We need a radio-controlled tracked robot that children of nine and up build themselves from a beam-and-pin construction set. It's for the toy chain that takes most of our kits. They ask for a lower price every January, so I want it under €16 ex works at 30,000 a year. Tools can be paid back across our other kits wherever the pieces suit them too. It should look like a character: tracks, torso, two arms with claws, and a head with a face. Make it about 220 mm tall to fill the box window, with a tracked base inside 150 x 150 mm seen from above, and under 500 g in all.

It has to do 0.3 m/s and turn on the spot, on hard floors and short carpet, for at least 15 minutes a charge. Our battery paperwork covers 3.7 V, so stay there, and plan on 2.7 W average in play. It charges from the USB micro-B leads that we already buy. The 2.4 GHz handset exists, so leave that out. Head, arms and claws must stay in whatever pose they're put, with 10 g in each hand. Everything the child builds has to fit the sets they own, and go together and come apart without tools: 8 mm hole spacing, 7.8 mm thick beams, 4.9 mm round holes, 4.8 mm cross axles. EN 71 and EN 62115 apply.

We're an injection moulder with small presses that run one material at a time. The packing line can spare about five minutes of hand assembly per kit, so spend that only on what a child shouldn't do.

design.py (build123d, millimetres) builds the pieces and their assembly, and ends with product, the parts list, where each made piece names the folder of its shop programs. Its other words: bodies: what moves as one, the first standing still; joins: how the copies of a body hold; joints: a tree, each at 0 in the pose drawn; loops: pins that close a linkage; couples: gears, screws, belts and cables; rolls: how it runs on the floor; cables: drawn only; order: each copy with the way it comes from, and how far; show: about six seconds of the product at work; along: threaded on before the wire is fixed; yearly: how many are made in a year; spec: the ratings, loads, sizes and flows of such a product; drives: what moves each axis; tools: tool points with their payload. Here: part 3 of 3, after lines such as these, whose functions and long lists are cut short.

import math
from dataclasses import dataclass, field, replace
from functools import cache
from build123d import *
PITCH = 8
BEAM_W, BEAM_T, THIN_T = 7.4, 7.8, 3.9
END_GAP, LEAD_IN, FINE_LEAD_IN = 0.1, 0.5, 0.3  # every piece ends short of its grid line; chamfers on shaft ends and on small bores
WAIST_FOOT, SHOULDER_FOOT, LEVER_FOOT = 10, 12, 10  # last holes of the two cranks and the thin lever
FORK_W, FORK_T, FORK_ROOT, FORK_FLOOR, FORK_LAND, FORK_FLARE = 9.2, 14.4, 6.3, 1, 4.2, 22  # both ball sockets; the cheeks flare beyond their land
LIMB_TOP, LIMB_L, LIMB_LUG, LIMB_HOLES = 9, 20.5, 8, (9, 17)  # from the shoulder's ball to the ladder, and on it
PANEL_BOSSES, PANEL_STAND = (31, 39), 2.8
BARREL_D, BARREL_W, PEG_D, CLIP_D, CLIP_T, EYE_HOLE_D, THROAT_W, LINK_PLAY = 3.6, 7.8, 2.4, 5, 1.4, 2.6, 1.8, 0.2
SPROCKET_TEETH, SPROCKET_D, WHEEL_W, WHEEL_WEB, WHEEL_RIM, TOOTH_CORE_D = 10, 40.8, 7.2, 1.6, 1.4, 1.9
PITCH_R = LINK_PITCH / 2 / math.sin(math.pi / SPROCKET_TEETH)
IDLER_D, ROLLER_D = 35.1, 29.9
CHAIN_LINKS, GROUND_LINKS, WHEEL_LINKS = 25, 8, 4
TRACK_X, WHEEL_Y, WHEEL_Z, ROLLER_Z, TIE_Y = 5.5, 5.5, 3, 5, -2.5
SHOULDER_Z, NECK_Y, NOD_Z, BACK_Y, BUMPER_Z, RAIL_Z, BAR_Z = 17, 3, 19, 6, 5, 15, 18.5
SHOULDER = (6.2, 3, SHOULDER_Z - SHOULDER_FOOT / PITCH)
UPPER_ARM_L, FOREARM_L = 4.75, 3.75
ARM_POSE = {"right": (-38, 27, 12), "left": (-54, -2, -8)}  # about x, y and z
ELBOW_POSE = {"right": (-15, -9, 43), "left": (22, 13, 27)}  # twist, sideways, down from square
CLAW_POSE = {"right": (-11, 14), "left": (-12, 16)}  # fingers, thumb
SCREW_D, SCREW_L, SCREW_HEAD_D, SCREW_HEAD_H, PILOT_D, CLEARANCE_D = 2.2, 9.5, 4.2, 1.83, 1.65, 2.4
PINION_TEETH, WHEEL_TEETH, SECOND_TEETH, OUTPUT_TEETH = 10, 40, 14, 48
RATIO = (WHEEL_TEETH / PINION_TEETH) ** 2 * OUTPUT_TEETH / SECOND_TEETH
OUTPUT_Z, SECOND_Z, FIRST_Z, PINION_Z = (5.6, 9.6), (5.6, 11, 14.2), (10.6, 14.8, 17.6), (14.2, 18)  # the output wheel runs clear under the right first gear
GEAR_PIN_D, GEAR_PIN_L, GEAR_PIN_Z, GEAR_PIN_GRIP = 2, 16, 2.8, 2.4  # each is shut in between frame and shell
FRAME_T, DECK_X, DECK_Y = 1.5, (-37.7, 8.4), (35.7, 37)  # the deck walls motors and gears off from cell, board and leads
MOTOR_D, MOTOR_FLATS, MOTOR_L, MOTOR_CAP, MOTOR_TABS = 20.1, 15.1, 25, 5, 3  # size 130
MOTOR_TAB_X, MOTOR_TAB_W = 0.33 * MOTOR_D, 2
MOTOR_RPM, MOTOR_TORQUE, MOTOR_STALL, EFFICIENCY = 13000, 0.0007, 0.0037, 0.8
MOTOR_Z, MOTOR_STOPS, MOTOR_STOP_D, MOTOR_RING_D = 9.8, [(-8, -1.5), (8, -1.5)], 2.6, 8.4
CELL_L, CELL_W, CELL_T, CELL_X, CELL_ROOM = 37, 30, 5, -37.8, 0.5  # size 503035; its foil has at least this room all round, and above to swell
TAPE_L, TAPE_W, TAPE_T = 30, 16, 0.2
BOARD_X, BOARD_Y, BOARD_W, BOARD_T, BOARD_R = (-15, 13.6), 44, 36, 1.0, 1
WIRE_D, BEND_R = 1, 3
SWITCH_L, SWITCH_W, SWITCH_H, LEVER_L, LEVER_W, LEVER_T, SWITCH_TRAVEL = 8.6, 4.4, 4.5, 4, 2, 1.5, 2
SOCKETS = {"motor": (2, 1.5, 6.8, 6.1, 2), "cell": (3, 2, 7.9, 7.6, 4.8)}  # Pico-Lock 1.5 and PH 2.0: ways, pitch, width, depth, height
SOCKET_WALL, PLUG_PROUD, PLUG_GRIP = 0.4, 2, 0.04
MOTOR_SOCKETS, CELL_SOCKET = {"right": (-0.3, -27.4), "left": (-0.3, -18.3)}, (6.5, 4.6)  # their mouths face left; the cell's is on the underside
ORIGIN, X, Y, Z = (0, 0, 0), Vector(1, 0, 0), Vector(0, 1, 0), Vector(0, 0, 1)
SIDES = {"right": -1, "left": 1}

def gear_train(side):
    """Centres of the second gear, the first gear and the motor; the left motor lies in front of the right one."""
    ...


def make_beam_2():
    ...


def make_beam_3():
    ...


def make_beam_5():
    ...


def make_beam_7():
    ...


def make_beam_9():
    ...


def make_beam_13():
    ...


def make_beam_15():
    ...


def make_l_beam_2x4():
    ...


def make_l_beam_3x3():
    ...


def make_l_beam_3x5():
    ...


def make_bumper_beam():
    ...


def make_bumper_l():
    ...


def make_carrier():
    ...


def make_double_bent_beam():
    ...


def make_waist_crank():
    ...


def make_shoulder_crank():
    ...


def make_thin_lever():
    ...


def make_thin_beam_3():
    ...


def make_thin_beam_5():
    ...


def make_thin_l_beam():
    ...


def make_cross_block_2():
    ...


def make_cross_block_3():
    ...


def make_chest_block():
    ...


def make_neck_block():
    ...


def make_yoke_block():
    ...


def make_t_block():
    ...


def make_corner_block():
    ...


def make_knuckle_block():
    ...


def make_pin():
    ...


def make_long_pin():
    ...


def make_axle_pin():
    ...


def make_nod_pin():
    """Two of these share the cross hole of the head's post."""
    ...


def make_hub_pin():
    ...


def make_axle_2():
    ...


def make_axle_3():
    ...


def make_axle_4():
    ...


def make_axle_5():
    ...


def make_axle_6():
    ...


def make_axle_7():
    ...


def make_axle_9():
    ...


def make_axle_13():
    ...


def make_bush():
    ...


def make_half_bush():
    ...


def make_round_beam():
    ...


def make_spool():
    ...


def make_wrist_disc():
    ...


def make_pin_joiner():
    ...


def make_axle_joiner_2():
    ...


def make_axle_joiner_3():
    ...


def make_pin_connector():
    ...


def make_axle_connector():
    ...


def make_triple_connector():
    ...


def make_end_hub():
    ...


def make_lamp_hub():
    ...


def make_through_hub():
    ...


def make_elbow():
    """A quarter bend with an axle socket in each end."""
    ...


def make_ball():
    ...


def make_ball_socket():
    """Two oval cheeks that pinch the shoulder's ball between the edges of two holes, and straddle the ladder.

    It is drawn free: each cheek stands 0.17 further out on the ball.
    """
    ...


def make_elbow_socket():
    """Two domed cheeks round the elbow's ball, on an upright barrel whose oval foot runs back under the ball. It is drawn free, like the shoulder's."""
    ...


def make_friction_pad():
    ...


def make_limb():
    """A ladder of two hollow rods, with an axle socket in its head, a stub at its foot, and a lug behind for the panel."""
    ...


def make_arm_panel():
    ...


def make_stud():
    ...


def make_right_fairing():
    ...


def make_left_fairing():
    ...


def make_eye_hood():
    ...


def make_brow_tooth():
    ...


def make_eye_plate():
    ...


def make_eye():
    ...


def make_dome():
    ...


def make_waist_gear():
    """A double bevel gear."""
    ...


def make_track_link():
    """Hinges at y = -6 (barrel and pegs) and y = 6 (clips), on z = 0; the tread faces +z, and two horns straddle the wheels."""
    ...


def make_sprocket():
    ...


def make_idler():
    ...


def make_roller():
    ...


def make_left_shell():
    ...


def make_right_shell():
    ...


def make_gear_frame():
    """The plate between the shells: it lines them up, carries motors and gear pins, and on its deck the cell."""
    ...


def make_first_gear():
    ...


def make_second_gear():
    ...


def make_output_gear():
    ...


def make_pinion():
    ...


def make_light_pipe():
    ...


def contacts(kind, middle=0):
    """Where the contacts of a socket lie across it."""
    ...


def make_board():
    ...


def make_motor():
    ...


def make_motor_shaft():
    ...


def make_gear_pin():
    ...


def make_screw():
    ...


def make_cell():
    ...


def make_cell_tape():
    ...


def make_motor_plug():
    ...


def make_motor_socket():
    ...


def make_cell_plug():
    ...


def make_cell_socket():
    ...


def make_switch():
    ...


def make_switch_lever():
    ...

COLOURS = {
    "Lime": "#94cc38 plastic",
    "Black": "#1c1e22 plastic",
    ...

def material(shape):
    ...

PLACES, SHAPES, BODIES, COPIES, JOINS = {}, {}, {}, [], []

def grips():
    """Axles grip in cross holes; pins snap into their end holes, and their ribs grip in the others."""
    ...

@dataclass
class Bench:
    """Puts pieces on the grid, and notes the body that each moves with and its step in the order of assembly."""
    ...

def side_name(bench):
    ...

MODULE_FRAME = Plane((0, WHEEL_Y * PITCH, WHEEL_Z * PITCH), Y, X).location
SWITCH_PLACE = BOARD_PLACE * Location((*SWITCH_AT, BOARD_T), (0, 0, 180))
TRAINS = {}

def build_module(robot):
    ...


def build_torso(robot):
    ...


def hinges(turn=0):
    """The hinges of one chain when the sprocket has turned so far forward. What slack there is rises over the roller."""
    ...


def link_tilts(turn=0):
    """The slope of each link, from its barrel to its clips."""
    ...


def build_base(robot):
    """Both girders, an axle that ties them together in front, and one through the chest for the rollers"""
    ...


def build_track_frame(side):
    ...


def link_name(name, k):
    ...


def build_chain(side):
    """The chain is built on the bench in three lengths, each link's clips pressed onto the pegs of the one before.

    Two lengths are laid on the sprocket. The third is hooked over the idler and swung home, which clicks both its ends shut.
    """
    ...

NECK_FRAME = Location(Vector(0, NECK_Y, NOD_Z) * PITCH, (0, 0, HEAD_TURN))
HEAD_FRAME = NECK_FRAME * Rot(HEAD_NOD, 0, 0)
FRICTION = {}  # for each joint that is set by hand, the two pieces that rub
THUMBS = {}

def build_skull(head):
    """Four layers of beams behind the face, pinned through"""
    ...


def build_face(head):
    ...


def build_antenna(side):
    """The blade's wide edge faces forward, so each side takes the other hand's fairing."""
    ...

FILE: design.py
def build_head(robot):
    above = robot.coming(Z)
    pivot = above.put("Blue axle pin", (0, NECK_Y, SHOULDER_Z + 0.5), z=-Z)
    neck = robot.aside(body="neck", frame=NECK_FRAME, way=X)
    right, left = neck.sides()
    post = replace(neck, body="head", frame=HEAD_FRAME)  # its two pins turn with it, and rub in the hubs
    right_hub = right.put("Black hub pin", (1, 0, -0.5), x=Y, z=Z)
    right_pin = post.put("Black nod pin", (-0.5, 0, 0))
    post.put("Black axle connector", ORIGIN, x=Z)
    left_pin = post.put("Black nod pin", (0.5, 0, 0), z=-X)
    left_hub = left.put("Black hub pin", (1, 0, -0.5), x=Y, z=Z)
    JOINS.extend([[right_pin, right_hub, "snap"], [left_pin, left_hub, "snap"]])
    deck = neck.coming(-Z).put("Lime beam 3", (-1, 0, -1), x=X)
    above.fit("neck", neck)
    FRICTION.update({"neck": [pivot, deck], "nod": [right_pin, right_hub]})

    on_post = replace(robot, body="head", frame=HEAD_FRAME, way=Z)
    on_post.put("Black axle 2", (0, 0, 1.5))
    head = on_post.aside()
    build_skull(head)
    build_face(head)
    head.coming(Y).put("Lime beam 5", (-2, 0, 4), x=X)
    for side in head.sides():
        build_antenna(side)
    on_post.fit("head", head)


# ---------------------------------------------------------------- building the arms


def arm_frames(name):
    """The frames of upper arm (z up the arm), forearm, hand, fingers and thumb (all with y toward the elbow)."""
    twist, sideways, down = ELBOW_POSE[name]
    fingers, thumb = CLAW_POSE[name]
    upper = Location(Vector(SIDES[name] * SHOULDER[0], *SHOULDER[1:]) * PITCH, ARM_POSE[name])
    forearm = upper * Pos(0, 0, -UPPER_ARM_L * PITCH) * Rot(0, 0, twist) * Rot(0, sideways, 0) * Rot(down, 0, 0)
    hand = forearm * Pos(0, -FOREARM_L * PITCH, 0)
    return upper, forearm, hand, hand * Location((0, -PITCH, PITCH), (fingers, 0, 0)), hand * Location((0, 0, -LEVER_FOOT), (thumb, 0, 0))


def build_fork(bench, piece, along, **ways):
    """A ball socket with its pad; gives both."""
    fork = bench.put(piece, ORIGIN, x=along, **ways)
    pad = bench.coming(-along).put("Black friction pad", along * FORK_ROOT / PITCH, travel=2 * PITCH)
    JOINS.append([pad, fork, "press"])
    return fork, pad


def build_upper_arm(arm):
    top, lug = -LIMB_TOP / PITCH, LIMB_LUG / PITCH
    rungs = [top - x / PITCH for x in LIMB_HOLES]
    socket = build_fork(arm, "Lime ball socket", -Z, z=Y)
    arm.coming(-Z).put("Black limb", (0, 0, top), x=-Z, z=Y)
    ball = arm.coming(-Z).put("Lime ball", (0, 0, -UPPER_ARM_L))
    arm.put("Red axle 3", *[(0.5, lug, z) for z in rungs])
    arm.coming(-X).put("Black thin L beam", (-0.75, lug + 2, rungs[1]), x=-Y, y=Z)
    arm.put("Black thin L beam", (0.75, lug + 2, rungs[1]), x=-Y, y=Z)
    arm.put("Lime arm panel", (1 + PANEL_STAND / PITCH, lug, rungs[0] + PANEL_BOSSES[0] / PITCH), x=-Z)
    return socket, ball


def build_fingers(fingers, knuckle):
    """The two fingers, tied by two pins, swing on an axle pin in the knuckle block."""
    block = knuckle.put("Black knuckle block", (0, 0, 1), x=-Y, y=Z)
    knuckle.coming(-Y).put("Clear stud", (0, -BEAM_W / 2 / PITCH, 2))
    pivot = fingers.coming(-X).put("Blue axle pin", (-0.5, 0, 0))
    fingers.coming(-X).put("Black L beam 2x4", (-1, 0, 0), x=-Y, y=-Z)
    fingers.put("Black long pin", (-0.5, -1, 0), (-0.5, -2, 0))
    fingers.put("Black L beam 2x4", (1, 0, 0), x=-Y, y=-Z)
    return [pivot, block]


def build_thumb(thumb):
    thumb.put("Black L beam 2x4", (0, -1, 0), x=-Y, y=Z)
    thumb.put("Black axle 2", (0, -1, 0))
    thumb.put("Red axle 2", (0, -4, 0))
    return [thumb.coming(X * way).put("Black thin beam 5", (0.75 * way, 0, 0), x=-Y) for way in (-1, 1)]


def build_arm(side):
    name = side_name(side)
    upper, forearm, hand, fingers, thumb = arm_frames(name)
    shoulder = f"Lime ball-{list(SIDES).index(name) + 1}"
    arm = side.aside(body=f"{name} upper arm", frame=upper)
    (socket, shoulder_pad), ball = build_upper_arm(arm)
    replace(side, frame=upper, way=-Z).fit(f"{name} upper arm", arm)

    fore = side.aside(body=f"{name} forearm", frame=forearm, side=-side.side, way=-Y)
    fork, elbow_pad = build_fork(fore, "Lime elbow socket", -Y, y=Z)
    fore.put("Black axle 2", (0, -2, 0))
    fore.put("Black half bush", (0, -2, 0))
    wrist = replace(fore, frame=hand, way=X)
    wrist.coming(-Y).put("Black axle connector", ORIGIN, x=Y, z=X)
    wrist.put("Black axle 4", ORIGIN, travel=5 * PITCH)
    outer, inner = replace(wrist, side=side.side), wrist
    for half in outer, inner:
        half.put("Lime half bush", (0.75, 0, 0))
    outer.put("Black thin lever", (1.25, 0, 1), x=-Z)
    wrist.put("Black axle 3", (0, 0, 1))
    knuckle = wrist.aside()
    FRICTION[f"{name} fingers"] = build_fingers(replace(knuckle, body=f"{name} fingers", frame=fingers), knuckle)
    wrist.fit(f"{name} fingers", knuckle, 5 * PITCH)
    pivot = (1.5, 0, -LEVER_FOOT / PITCH)
    outer_pin = outer.put("Black pin", pivot)
    claw = wrist.aside(body=f"{name} thumb", frame=thumb)
    outer_cheek, inner_cheek = build_thumb(claw)
    wrist.fit(f"{name} thumb", claw)
    THUMBS[name] = BODIES[claw.body][0]
    inner.put("Black thin lever", (1.25, 0, 1), x=-Z)
    JOINS.extend([[outer_pin, outer_cheek, "snap"], [inner.put("Black pin", pivot), inner_cheek, "snap"]])
    FRICTION[f"{name} thumb"] = [outer_pin, outer_cheek]
    for half in outer, inner:
        half.put("Grey wrist disc", (1.75, 0, 0))
        half.put("Grey round beam", Vector(pivot) + X / 2)
    replace(side, frame=forearm, side=1, way=-Y).fit(f"{name} forearm", fore)
    FRICTION.update({f"{name} shoulder": [shoulder_pad, shoulder], f"{name} elbow": [elbow_pad, ball]})
    JOINS.extend([[shoulder, socket, "snap"], [ball, fork, "snap"]])


def build_robot():
    robot = Bench()
    build_module(robot)
    build_torso(robot)
    build_base(robot)
    for side in robot.sides():
        build_track_frame(side)
        build_chain(side)
    build_head(robot)
    for side in robot.sides():
        build_arm(side)
    JOINS.extend(map(list, dict.fromkeys(map(tuple, grips()))))
    return robot.steps


ORDER = build_robot()

if __name__ == "__main__":
    solid = {
        "arm panel": make_arm_panel(),
        "axle 13": make_axle_13(),
        "axle 2": make_axle_2(),
        "axle 3": make_axle_3(),
        "axle 4": make_axle_4(),
        "axle 5": make_axle_5(),
        "axle 6": make_axle_6(),
        "axle 7": make_axle_7(),
        "axle 9": make_axle_9(),
        "axle connector": make_axle_connector(),
        "axle joiner 2": make_axle_joiner_2(),
        "axle joiner 3": make_axle_joiner_3(),
        "axle pin": make_axle_pin(),
        "ball": make_ball(),
        "ball socket": make_ball_socket(),
        "beam 13": make_beam_13(),
        "beam 15": make_beam_15(),
        "beam 2": make_beam_2(),
        "beam 3": make_beam_3(),
        "beam 5": make_beam_5(),
        "beam 7": make_beam_7(),
        "beam 9": make_beam_9(),
        "board": make_board(),
        "brow tooth": make_brow_tooth(),
        "bumper beam": make_bumper_beam(),
        "bumper L": make_bumper_l(),
        "bush": make_bush(),
        "carrier": make_carrier(),
        "cell": make_cell(),
        "cell plug": make_cell_plug(),
        "cell socket": make_cell_socket(),
        "cell tape": make_cell_tape(),
        "chest block": make_chest_block(),
        "corner block": make_corner_block(),
        "cross block 2": make_cross_block_2(),
        "cross block 3": make_cross_block_3(),
        "dome": make_dome(),
        "double bent beam": make_double_bent_beam(),
        "elbow": make_elbow(),
        "elbow socket": make_elbow_socket(),
        "end hub": make_end_hub(),
        "eye": make_eye(),
        "eye hood": make_eye_hood(),
        "eye plate": make_eye_plate(),
        "first gear": make_first_gear(),
        "friction pad": make_friction_pad(),
        "gear frame": make_gear_frame(),
        "gear pin": make_gear_pin(),
        "half bush": make_half_bush(),
        "hub pin": make_hub_pin(),
        "idler": make_idler(),
        "knuckle block": make_knuckle_block(),
        "L beam 2x4": make_l_beam_2x4(),
        "L beam 3x3": make_l_beam_3x3(),
        "L beam 3x5": make_l_beam_3x5(),
        "lamp hub": make_lamp_hub(),
        "left fairing": make_left_fairing(),
        "left shell": make_left_shell(),
        "light pipe": make_light_pipe(),
        "limb": make_limb(),
        "long pin": make_long_pin(),
        "motor": make_motor(),
        "motor plug": make_motor_plug(),
        "motor shaft": make_motor_shaft(),
        "motor socket": make_motor_socket(),
        "neck block": make_neck_block(),
        "nod pin": make_nod_pin(),
        "output gear": make_output_gear(),
        "pin": make_pin(),
        "pin connector": make_pin_connector(),
        "pin joiner": make_pin_joiner(),
        "pinion": make_pinion(),
        "right fairing": make_right_fairing(),
        "right shell": make_right_shell(),
        "roller": make_roller(),
        "round beam": make_round_beam(),
        "screw": make_screw(),
        "second gear": make_second_gear(),
        "shoulder crank": make_shoulder_crank(),
        "spool": make_spool(),
        "sprocket": make_sprocket(),
        "stud": make_stud(),
        "switch": make_switch(),
        "switch lever": make_switch_lever(),
        "T block": make_t_block(),
        "thin beam 3": make_thin_beam_3(),
        "thin beam 5": make_thin_beam_5(),
        "thin L beam": make_thin_l_beam(),
        "thin lever": make_thin_lever(),
        "through hub": make_through_hub(),
        "track link": make_track_link(),
        "triple connector": make_triple_connector(),
        "waist crank": make_waist_crank(),
        "waist gear": make_waist_gear(),
        "wrist disc": make_wrist_disc(),
        "yoke block": make_yoke_block(),
    }
    assembly = Compound(children=[
        *[place * solid["gear frame"] for place in PLACES["Black gear frame"]],  # Black gear frame
        *[place * solid["cell tape"] for place in PLACES["Cell tape"]],  # Cell tape
        *[place * solid["cell"] for place in PLACES["Cell"]],  # Cell
        *[place * solid["gear pin"] for place in PLACES["Gear pin"]],  # Gear pin
        *[place * solid["motor"] for place in PLACES["Motor"]],  # Motor
        *[place * solid["motor shaft"] for place in PLACES["Motor shaft"]],  # Motor shaft
        *[place * solid["pinion"] for place in PLACES["White pinion"]],  # White pinion
        *[place * solid["output gear"] for place in PLACES["White output gear"]],  # White output gear
        *[place * solid["second gear"] for place in PLACES["White second gear"]],  # White second gear

        *[place * solid["first gear"] for place in PLACES["White first gear"]],  # White first gear
        *[place * solid["right shell"] for place in PLACES["Grey right shell"]],  # Grey right shell
        *[place * solid["board"] for place in PLACES["Board"]],  # Board
        *[place * solid["switch"] for place in PLACES["Switch"]],  # Switch
        *[place * solid["switch lever"] for place in PLACES["Switch lever"]],  # Switch lever
        *[place * solid["motor socket"] for place in PLACES["Motor socket"]],  # Motor socket
        *[place * solid["cell socket"] for place in PLACES["Cell socket"]],  # Cell socket
        *[place * solid["motor plug"] for place in PLACES["Motor plug"]],  # Motor plug
        *[place * solid["cell plug"] for place in PLACES["Cell plug"]],  # Cell plug
        *[place * solid["left shell"] for place in PLACES["Grey left shell"]],  # Grey left shell
        *[place * solid["light pipe"] for place in PLACES["Clear light pipe"]],  # Clear light pipe
        *[place * solid["screw"] for place in PLACES["Screw"]],  # Screw
        *[place * solid["pin"] for place in PLACES["Black pin"]],  # Black pin
        *[place * solid["double bent beam"] for place in PLACES["Lime double bent beam"]],  # Lime double bent beam
        *[place * solid["beam 7"] for place in PLACES["Lime beam 7"]],  # Lime beam 7
        *[place * solid["long pin"] for place in PLACES["Black long pin"]],  # Black long pin
        *[place * solid["L beam 3x5"] for place in PLACES["Dark L beam 3x5"]],  # Dark L beam 3x5
        *[place * solid["axle pin"] for place in PLACES["Blue axle pin"]],  # Blue axle pin
        *[place * solid["axle connector"] for place in PLACES["Black axle connector"]],  # Black axle connector
        *[place * solid["axle 2"] for place in PLACES["Black axle 2"]],  # Black axle 2
        *[place * solid["half bush"] for place in PLACES["Black half bush"]],  # Black half bush
        *[place * solid["beam 9"] for place in PLACES["Lime beam 9"]],  # Lime beam 9
        *[place * solid["pin connector"] for place in PLACES["Black pin connector"]],  # Black pin connector
        *[place * solid["cross block 2"] for place in PLACES["Black cross block 2"]],  # Black cross block 2
        *[place * solid["cross block 3"] for place in PLACES["Lime cross block 3"]],  # Lime cross block 3
        *[place * solid["end hub"] for place in PLACES["Lime end hub"]],  # Lime end hub
        *[place * solid["axle 5"] for place in PLACES["Black axle 5"]],  # Black axle 5
        *[place * solid["axle joiner 2"] for place in PLACES["Black axle joiner 2"]],  # Black axle joiner 2
        *[place * solid["thin beam 3"] for place in PLACES["Black thin beam 3"]],  # Black thin beam 3
        *[place * solid["carrier"] for place in PLACES["Black carrier"]],  # Black carrier
        *[place * solid["axle 3"] for place in PLACES["Black axle 3"]],  # Black axle 3
        *[place * solid["beam 2"] for place in PLACES["Lime beam 2"]],  # Lime beam 2
        *[place * solid["waist crank"] for place in PLACES["Lime waist crank"]],  # Lime waist crank
        *[place * solid["beam 5"] for place in PLACES["Lime beam 5"]],  # Lime beam 5
        *[place * solid["cross block 3"] for place in PLACES["Dark cross block 3"]],  # Dark cross block 3
        *[place * solid["round beam"] for place in PLACES["Lime round beam"]],  # Lime round beam
        *[place * solid["cross block 2"] for place in PLACES["Lime cross block 2"]],  # Lime cross block 2
        *[place * solid["beam 13"] for place in PLACES["Lime beam 13"]],  # Lime beam 13
        *[place * solid["bumper L"] for place in PLACES["Black bumper L"]],  # Black bumper L
        *[place * solid["L beam 2x4"] for place in PLACES["Lime L beam 2x4"]],  # Lime L beam 2x4
        *[place * solid["bumper beam"] for place in PLACES["Black bumper beam"]],  # Black bumper beam
        *[place * solid["bush"] for place in PLACES["Lime bush"]],  # Lime bush
        *[place * solid["spool"] for place in PLACES["Grey spool"]],  # Grey spool
        *[place * solid["T block"] for place in PLACES["Black T block"]],  # Black T block
        *[place * solid["waist gear"] for place in PLACES["Dark waist gear"]],  # Dark waist gear
        *[place * solid["elbow"] for place in PLACES["Black elbow"]],  # Black elbow
        *[place * solid["yoke block"] for place in PLACES["Dark yoke block"]],  # Dark yoke block
        *[place * solid["L beam 2x4"] for place in PLACES["Black L beam 2x4"]],  # Black L beam 2x4
        *[place * solid["chest block"] for place in PLACES["Lime chest block"]],  # Lime chest block
        *[place * solid["long pin"] for place in PLACES["Blue long pin"]],  # Blue long pin
        *[place * solid["L beam 3x3"] for place in PLACES["Black L beam 3x3"]],  # Black L beam 3x3
        *[place * solid["axle 7"] for place in PLACES["Black axle 7"]],  # Black axle 7
        *[place * solid["axle 9"] for place in PLACES["Black axle 9"]],  # Black axle 9
        *[place * solid["pin"] for place in PLACES["Blue pin"]],  # Blue pin
        *[place * solid["axle 4"] for place in PLACES["Black axle 4"]],  # Black axle 4
        *[place * solid["shoulder crank"] for place in PLACES["Black shoulder crank"]],  # Black shoulder crank
        *[place * solid["ball"] for place in PLACES["Lime ball"]],  # Lime ball
        *[place * solid["axle joiner 3"] for place in PLACES["Black axle joiner 3"]],  # Black axle joiner 3
        *[place * solid["through hub"] for place in PLACES["Black through hub"]],  # Black through hub
        *[place * solid["lamp hub"] for place in PLACES["Black lamp hub"]],  # Black lamp hub
        *[place * solid["dome"] for place in PLACES["Red dome"]],  # Red dome
        *[place * solid["round beam"] for place in PLACES["Grey round beam"]],  # Grey round beam
        *[place * solid["beam 15"] for place in PLACES["Lime beam 15"]],  # Lime beam 15
        *[place * solid["axle 13"] for place in PLACES["Black axle 13"]],  # Black axle 13
        *[place * solid["roller"] for place in PLACES["Black roller"]],  # Black roller
        *[place * solid["pin joiner"] for place in PLACES["Grey pin joiner"]],  # Grey pin joiner
        *[place * solid["axle 6"] for place in PLACES["Black axle 6"]],  # Black axle 6
        *[place * solid["bush"] for place in PLACES["Grey bush"]],  # Grey bush
        *[place * solid["sprocket"] for place in PLACES["Grey sprocket"]],  # Grey sprocket
        *[place * solid["bush"] for place in PLACES["Red bush"]],  # Red bush
        *[place * solid["idler"] for place in PLACES["Grey idler"]],  # Grey idler
        *[place * solid["beam 13"] for place in PLACES["Grey beam 13"]],  # Grey beam 13
        *[place * solid["corner block"] for place in PLACES["Grey corner block"]],  # Grey corner block
        *[place * solid["axle connector"] for place in PLACES["Grey axle connector"]],  # Grey axle connector
        *[place * solid["pin connector"] for place in PLACES["Grey pin connector"]],  # Grey pin connector
        *[place * solid["right fairing"] for place in PLACES["Lime right fairing"]],  # Lime right fairing
        *[place * solid["track link"] for place in PLACES["Black track link"]],  # Black track link
        *[place * solid["left fairing"] for place in PLACES["Lime left fairing"]],  # Lime left fairing
        *[place * solid["hub pin"] for place in PLACES["Black hub pin"]],  # Black hub pin
        *[place * solid["nod pin"] for place in PLACES["Black nod pin"]],  # Black nod pin
        *[place * solid["beam 3"] for place in PLACES["Lime beam 3"]],  # Lime beam 3
        *[place * solid["neck block"] for place in PLACES["Black neck block"]],  # Black neck block
        *[place * solid["beam 3"] for place in PLACES["Black beam 3"]],  # Black beam 3
        *[place * solid["beam 7"] for place in PLACES["Black beam 7"]],  # Black beam 7
        *[place * solid["beam 3"] for place in PLACES["Dark beam 3"]],  # Dark beam 3
        *[place * solid["beam 9"] for place in PLACES["Black beam 9"]],  # Black beam 9
        *[place * solid["axle 3"] for place in PLACES["Tan axle 3"]],  # Tan axle 3
        *[place * solid["triple connector"] for place in PLACES["Lime triple connector"]],  # Lime triple connector
        *[place * solid["brow tooth"] for place in PLACES["Lime brow tooth"]],  # Lime brow tooth
        *[place * solid["eye plate"] for place in PLACES["Grey eye plate"]],  # Grey eye plate
        *[place * solid["eye"] for place in PLACES["Teal eye"]],  # Teal eye
        *[place * solid["end hub"] for place in PLACES["Black end hub"]],  # Black end hub
        *[place * solid["eye hood"] for place in PLACES["Lime eye hood"]],  # Lime eye hood
        *[place * solid["pin connector"] for place in PLACES["Lime pin connector"]],  # Lime pin connector
        *[place * solid["ball socket"] for place in PLACES["Lime ball socket"]],  # Lime ball socket
        *[place * solid["friction pad"] for place in PLACES["Black friction pad"]],  # Black friction pad
        *[place * solid["limb"] for place in PLACES["Black limb"]],  # Black limb
        *[place * solid["axle 3"] for place in PLACES["Red axle 3"]],  # Red axle 3
        *[place * solid["thin L beam"] for place in PLACES["Black thin L beam"]],  # Black thin L beam
        *[place * solid["arm panel"] for place in PLACES["Lime arm panel"]],  # Lime arm panel
        *[place * solid["elbow socket"] for place in PLACES["Lime elbow socket"]],  # Lime elbow socket
        *[place * solid["half bush"] for place in PLACES["Lime half bush"]],  # Lime half bush
        *[place * solid["thin lever"] for place in PLACES["Black thin lever"]],  # Black thin lever
        *[place * solid["knuckle block"] for place in PLACES["Black knuckle block"]],  # Black knuckle block
        *[place * solid["stud"] for place in PLACES["Clear stud"]],  # Clear stud
        *[place * solid["axle 2"] for place in PLACES["Red axle 2"]],  # Red axle 2
        *[place * solid["thin beam 5"] for place in PLACES["Black thin beam 5"]],  # Black thin beam 5
        *[place * solid["wrist disc"] for place in PLACES["Grey wrist disc"]],  # Grey wrist disc
    ])

# ---------------------------------------------------------------- the product

MOTOR = "small brushed DC motor 130, 3.7 V, 13000 rpm, knurled shaft"
SWITCH = "slide switch SPDT, 8.6 x 4.4, 2 mm travel, lever 4, right angle"
OTHER_PIECES = {
    "Board": {"folder": "board", "material": "FR4", "finish": "green plastic"},
    "Motor": {"bought": MOTOR, "material": "steel", "finish": "zinc steel", "grams": 16.6},
    "Motor shaft": {"bought": MOTOR, "material": "steel", "finish": "steel", "grams": 0.27},
    "Switch": {"bought": SWITCH, "material": "steel", "finish": "zinc steel", "grams": 0.37},
    "Switch lever": {"bought": SWITCH, "material": "PA6", "finish": "black plastic", "grams": 0.04},
    "Cell": {"bought": "lithium polymer pouch cell 503035, 3.7 V 500 mAh 10 C, with protection and thermistor", "finish": "aluminium", "grams": 11},
    "Motor socket": {"bought": "wire-to-board socket, Pico-Lock 1.5, 2 ways, 3 A, side entry", "material": "PA6", "finish": "black plastic", "grams": 0.1},
    "Motor plug": {"bought": "keyed plug, Pico-Lock 1.5, 2 ways, 3 A, with crimp terminals", "material": "PA6", "finish": "black plastic", "grams": 0.06},
    "Cell socket": {"bought": "wire-to-board socket, PH 2.0, 3 ways, 2 A, side entry", "material": "PA6", "finish": "white plastic", "grams": 0.2},
    "Cell plug": {"bought": "keyed plug, PH 2.0, 3 ways, 2 A, with crimp terminals", "material": "PA6", "finish": "white plastic", "grams": 0.15},
    "Cell tape": {"bought": f"double-sided foam tape {TAPE_L} x {TAPE_W} x {TAPE_T}", "material": "foam", "finish": "white plastic", "grams": 0.05},
    "Gear pin": {"bought": f"ISO2338 {GEAR_PIN_D}x{GEAR_PIN_L}"},
    "Screw": {"bought": f"TAPPING {SCREW_D}x{SCREW_L}"},
}


def moulded(piece):
    shape, colour = SHAPES[piece], piece.split()[0]
    finish = "black rubber" if shape == "friction pad" else COLOURS[colour]
    return {"folder": shape.lower().replace(" ", "_"), "material": material(shape), "finish": finish}


def point(frame, at=ORIGIN):
    return list((frame * Pos(at)).position)


def joint(name, kind, on, moves, frame, axis, **more):
    return {"name": name, "type": kind, "on": on, "moves": moves, "at": point(frame), "axis": point(Rot(frame.orientation), axis), **more}


def track_joints(name, side):
    second, first, motor = gear_train(side)
    centres = {"drive": (0, 0), "second gear": second, "first gear": first, "rotor": motor}
    frames = {part: MODULE_FRAME * Pos(*centre, side * OUTPUT_Z[1]) for part, centre in centres.items()}
    frames["idler"] = Plane(Vector(side * TRACK_X, -WHEEL_Y, WHEEL_Z) * PITCH, Y, X).location
    frames["roller"] = Plane(Vector(side * TRACK_X, 0, ROLLER_Z) * PITCH, Y, X).location
    return [joint(f"{name} {part}", "hinge", "frame", f"{name} {part}", frame, Z) for part, frame in frames.items()]


def carrier_of(k):
    """The neighbour that a link hangs on, counting both ways from the link in the sprocket's first seat."""
    return k - 1 if k <= CHAIN_LINKS // 2 else (k + 1) % CHAIN_LINKS


def chain_joints(name, side):
    """Every link turns on its neighbour's pegs."""
    tilts, (back, fold) = link_tilts(), LINK_RANGE

    def hinge(k, on, at, ends):
        return joint(link_name(name, k), "hinge", on, link_name(name, k), Pos(side * TRACK_X * PITCH, *hinges()[at]), X, limp=True, range=ends)

    yield hinge(0, f"{name} drive", 0, SEAT_RANGE)
    for k in sorted(range(1, CHAIN_LINKS), key=lambda k: min(k, CHAIN_LINKS - k)):
        drawn = round((tilts[k] - tilts[carrier_of(k)] + 180) % 360 - 180)
        at, ends = (k - 1, (back, fold)) if carrier_of(k) == k - 1 else (k, (-fold, -back))
        yield hinge(k, link_name(name, carrier_of(k)), at, [end - drawn for end in ends])


def chain_loop(name, side):
    last = CHAIN_LINKS // 2
    return {"between": [link_name(name, last), link_name(name, last + 1)], "at": [side * TRACK_X * PITCH, *hinges()[last]], "axis": list(X)}


def gear_couples(name):
    train = TRAINS[name]
    stage = -WHEEL_TEETH / PINION_TEETH
    return [
        {"follows": f"{name} second gear", "drive": f"{name} drive", "ratio": -OUTPUT_TEETH / SECOND_TEETH, "between": [train["second"], train["output"]]},
        {"follows": f"{name} first gear", "drive": f"{name} second gear", "ratio": stage, "between": [train["first"], train["second"]]},
        {"follows": f"{name} rotor", "drive": f"{name} first gear", "ratio": stage, "between": [train["pinion"], train["first"]]},
    ]


def arm_joints(name):
    upper, forearm, _, fingers, thumb = arm_frames(name)

    def by_hand(part, kind, on, moves, frame, ranges, **more):
        return joint(f"{name} {part}", kind, on, f"{name} {moves}", frame, X, range=ranges[name], holds_by=FRICTION[f"{name} {part}"], **more)

    bent = {f"{name} elbow.turn": ELBOW_RANGE[name]["turn"][0]}
    return [
        by_hand("shoulder", "ball", "frame", "upper arm", Pos(upper.position), SHOULDER_RANGE, after=bent),
        by_hand("elbow", "ball", f"{name} upper arm", "forearm", forearm, ELBOW_RANGE),
        by_hand("fingers", "hinge", f"{name} forearm", "fingers", fingers, FINGER_RANGE),
        by_hand("thumb", "hinge", f"{name} forearm", "thumb", thumb, THUMB_RANGE),
    ]


def lead(colour, *corners):
    """A lead inside the power module, bent to BEND_R at each corner."""
    turn, corners = Rot(MODULE_FRAME.orientation), [Vector(corner) for corner in corners]
    ways = [(b - a).normalized() for a, b in zip(corners, corners[1:])]
    run = [(corners[0], ways[0])]
    for corner, before, after in zip(corners[1:], ways, ways[1:]):
        back = BEND_R * math.tan(math.radians(before.get_angle(after)) / 2)
        run += [(corner - before * back, before), (corner + after * back, after)]
    run.append((corners[-1], ways[-1]))
    return {"d": WIRE_D, "finish": f"{colour} rubber", "through": [["frame", point(MODULE_FRAME, at), point(turn, way)] for at, way in run]}


def motor_leads(name):
    """From the tabs up through the deck; then the right pair runs forward beside the cell, and the left pair crosses under the board."""
    (x, y), (mouth, middle) = gear_train(SIDES[name])[2], MOTOR_SOCKETS[name]
    back, level = mouth + PLUG_PROUD, BOARD_Y + BOARD_T + SOCKETS["motor"][-1] / 2
    over_cell = (DECK_Y[1] + TAPE_T + CELL_T + CELL_ROOM + BOARD_Y) / 2
    for colour, way, contact in zip(("red", "black"), (1, -1), contacts("motor", middle)):
        apart = way * (WIRE_D + END_GAP) / 2
        tab, notch, z = x + way * MOTOR_TAB_X, x + apart, -SIDES[name] * (MOTOR_L - MOTOR_Z + MOTOR_TABS / 2 + apart)
        to_deck = [(tab, y + MOTOR_TAB_W / 2, z), (tab, y + BEND_R, z), (notch, DECK_Y[0] - WIRE_D, z)]
        if name == "right":
            above = [(notch, DECK_Y[1] + BEND_R, z), (contact, over_cell, z), (contact, over_cell, back + 3 * BEND_R), (contact, level, back + BEND_R)]
        else:
            loop = back + 2 * BEND_R - apart
            above = [(notch, over_cell, z), (notch, over_cell, loop), (contact, level, loop)]
        yield lead(colour, *to_deck, *above, (contact, level, back))


def cell_leads():
    """Plus, thermistor and minus, from the end of the cell to its socket under the board."""
    back, level = CELL_SOCKET[0] + PLUG_PROUD, BOARD_Y - SOCKETS["cell"][-1] / 2
    for k, (colour, contact) in enumerate(zip(("red", "white", "black"), contacts("cell", CELL_SOCKET[1]))):
        z = back + BEND_R + (WIRE_D + END_GAP) * k + 2 * END_GAP
        yield lead(colour, (CELL_X + CELL_L, DECK_Y[1] + TAPE_T + CELL_T / 2, z), (contact, level, z), (contact, level, back))


def travel(turn):
    """The sprockets turn so far forward: the links run round with them, and turn the idlers and rollers."""
    swung = [now - drawn for now, drawn in zip(link_tilts(turn), link_tilts())]
    folds = [swung[k] - (swung[carrier_of(k)] if k else turn) for k in range(CHAIN_LINKS)]
    wheels = {part: 2 * turn * PITCH_R / (diameter + BARREL_D) for part, diameter in (("idler", IDLER_D), ("roller", ROLLER_D))}
    move = {"roll": math.radians(turn) * SPROCKET_D / 2}
    for name in SIDES:
        move.update({link_name(name, k): (fold + 180) % 360 - 180 for k, fold in enumerate(folds)})
        move.update({f"{name} {part}": angle for part, angle in wheels.items()})
    return {joint_name: round(value, 3) for joint_name, value in move.items()}


def drive(start, end, seconds):
    """From one turn of the sprockets to another, in steps that keep the links on their line."""
    turns = range(start, end, SHOW_STEP if end > start else -SHOW_STEP)
    return [{"move": travel(turn), "seconds": seconds / len(turns), "steady": True} for turn in (*turns[1:], end)]


SHOW_TURN, SHOW_STEP = WHEEL_LINKS * 360 // SPROCKET_TEETH, 4

SHOULDER_RANGE = {
    "right": {"turn": [-120, 68], "tilt": [-34, 10], "lean": [-18, 44]},
    "left": {"turn": [-62, 70], "tilt": [-20, 46], "lean": [-26, 14]},
}
ELBOW_RANGE = {
    "right": {"turn": [-54, 46], "tilt": [-10, 10], "lean": [-10, 10]},
    "left": {"turn": [-37, 61], "tilt": [-8, 8], "lean": [-8, 8]},
}
FINGER_RANGE = {"right": [-66, 34], "left": [-65, 38]}
THUMB_RANGE = {"right": [-27, 158], "left": [-30, 156]}
NOD_RANGE = [-53, 49]
LINK_RANGE, SEAT_RANGE = (-6, 62), [-13, 58]  # from a straight chain, between the meeting of two plates and of two horns; and of a link in its seat

product = {
    "name": "Tracked building-block robot",
    "yearly": 30000,
    "pieces": {piece: OTHER_PIECES.get(piece) or moulded(piece) for piece in PLACES},
    "bodies": BODIES,
    "joins": JOINS,
    "joints": [
        *[part for name, side in SIDES.items() for part in (*track_joints(name, side), *chain_joints(name, side), *arm_joints(name))],
        joint("neck", "hinge", "frame", "neck", NECK_FRAME, Z, holds_by=FRICTION["neck"]),  # it turns all round on its one friction pin
        joint("nod", "hinge", "neck", "head", HEAD_FRAME, X, range=NOD_RANGE, holds_by=FRICTION["nod"]),
        joint("switch", "slide", "frame", "switch lever", MODULE_FRAME * SWITCH_PLACE, X, range=[0, SWITCH_TRAVEL]),
    ],
    "loops": [chain_loop(name, side) for name, side in SIDES.items()],
    "couples": [couple for name in SIDES for couple in gear_couples(name)],
    # Peak is the stalled motor, and speed the free-running one. The controller ramps each bridge's duty over RAMP_SECONDS, also through a reversal.
    "drives": [
        {
            "joint": f"{name} drive",
            "by": TRAINS[name]["motor"],
            "rated": round(MOTOR_TORQUE * RATIO * EFFICIENCY, 3),
            "peak": round(MOTOR_STALL * RATIO * EFFICIENCY, 2),
            "speed": round(6 * MOTOR_RPM / RATIO),
        }
        for name in SIDES
    ],
    "rolls": {"along": [0, -1, 0], "wheels": [[f"{name} drive", TRAINS[name]["sprocket"]] for name in SIDES]},
    "tools": [{"on": THUMBS[name], "at": point(arm_frames(name)[-1], (0, -4 * PITCH, PITCH)), "payload_kg": 0.01} for name in SIDES],
    # Rails: BAT, 3.7 V from the protected cell through a resettable fuse, 1.5 A held; VM, the same behind the switch's MOSFET; 3V0, 20 mA, for the radio controller; VBUS, 5 V 0.3 A from USB.
    # Each motor (0.48 A at rated torque) hangs by two leads and a keyed plug on a DRV8837 bridge (1.8 A); the slide switch cuts both.
    # A stalled motor draws 1.3 A (1.9 A on a stiff supply); a resettable fuse of its own, which holds 0.5 A and trips at 1 A, cuts it off within seconds.
    # The cell has three leads in a keyed plug: plus, thermistor and minus. There are no brakes, encoders or sensors, and no lead crosses a joint.
    # All leads are cut to the length drawn, and are plugged in while the left shell is off.
    "cables": [*motor_leads("right"), *motor_leads("left"), *cell_leads()],
    "order": ORDER,
    "show": [
        {"move": {"switch": SWITCH_TRAVEL}, "seconds": 0.3},
        *drive(0, SHOW_TURN, 1),
        {"move": {"neck": 100, "nod": 12}, "seconds": 0.9},
        {"move": {"neck": 45}, "seconds": 0.4},
        {"move": {"right shoulder.turn": -45, "left shoulder.turn": -25, "right elbow.turn": 25, "left elbow.turn": 30, "right fingers": -35, "left fingers": -35, "right thumb": 20, "left thumb": 20}, "seconds": 1.3},
        {"move": {"right fingers": 25, "left fingers": 28, "right thumb": 0, "left thumb": 0, "neck": -25, "nod": 20}, "seconds": 1},
        {"move": {"right elbow.turn": -30, "left elbow.turn": -20, "right shoulder.turn": 0, "left shoulder.turn": 0, "neck": 0, "nod": 0}, "seconds": 1},
        *drive(SHOW_TURN, 0, 1),
    ],
    "spec": {"grams": 400, "volts": 3.7, "watts": 2.7, "run_hours": 0.25, "size": [None, None, 220]},
}
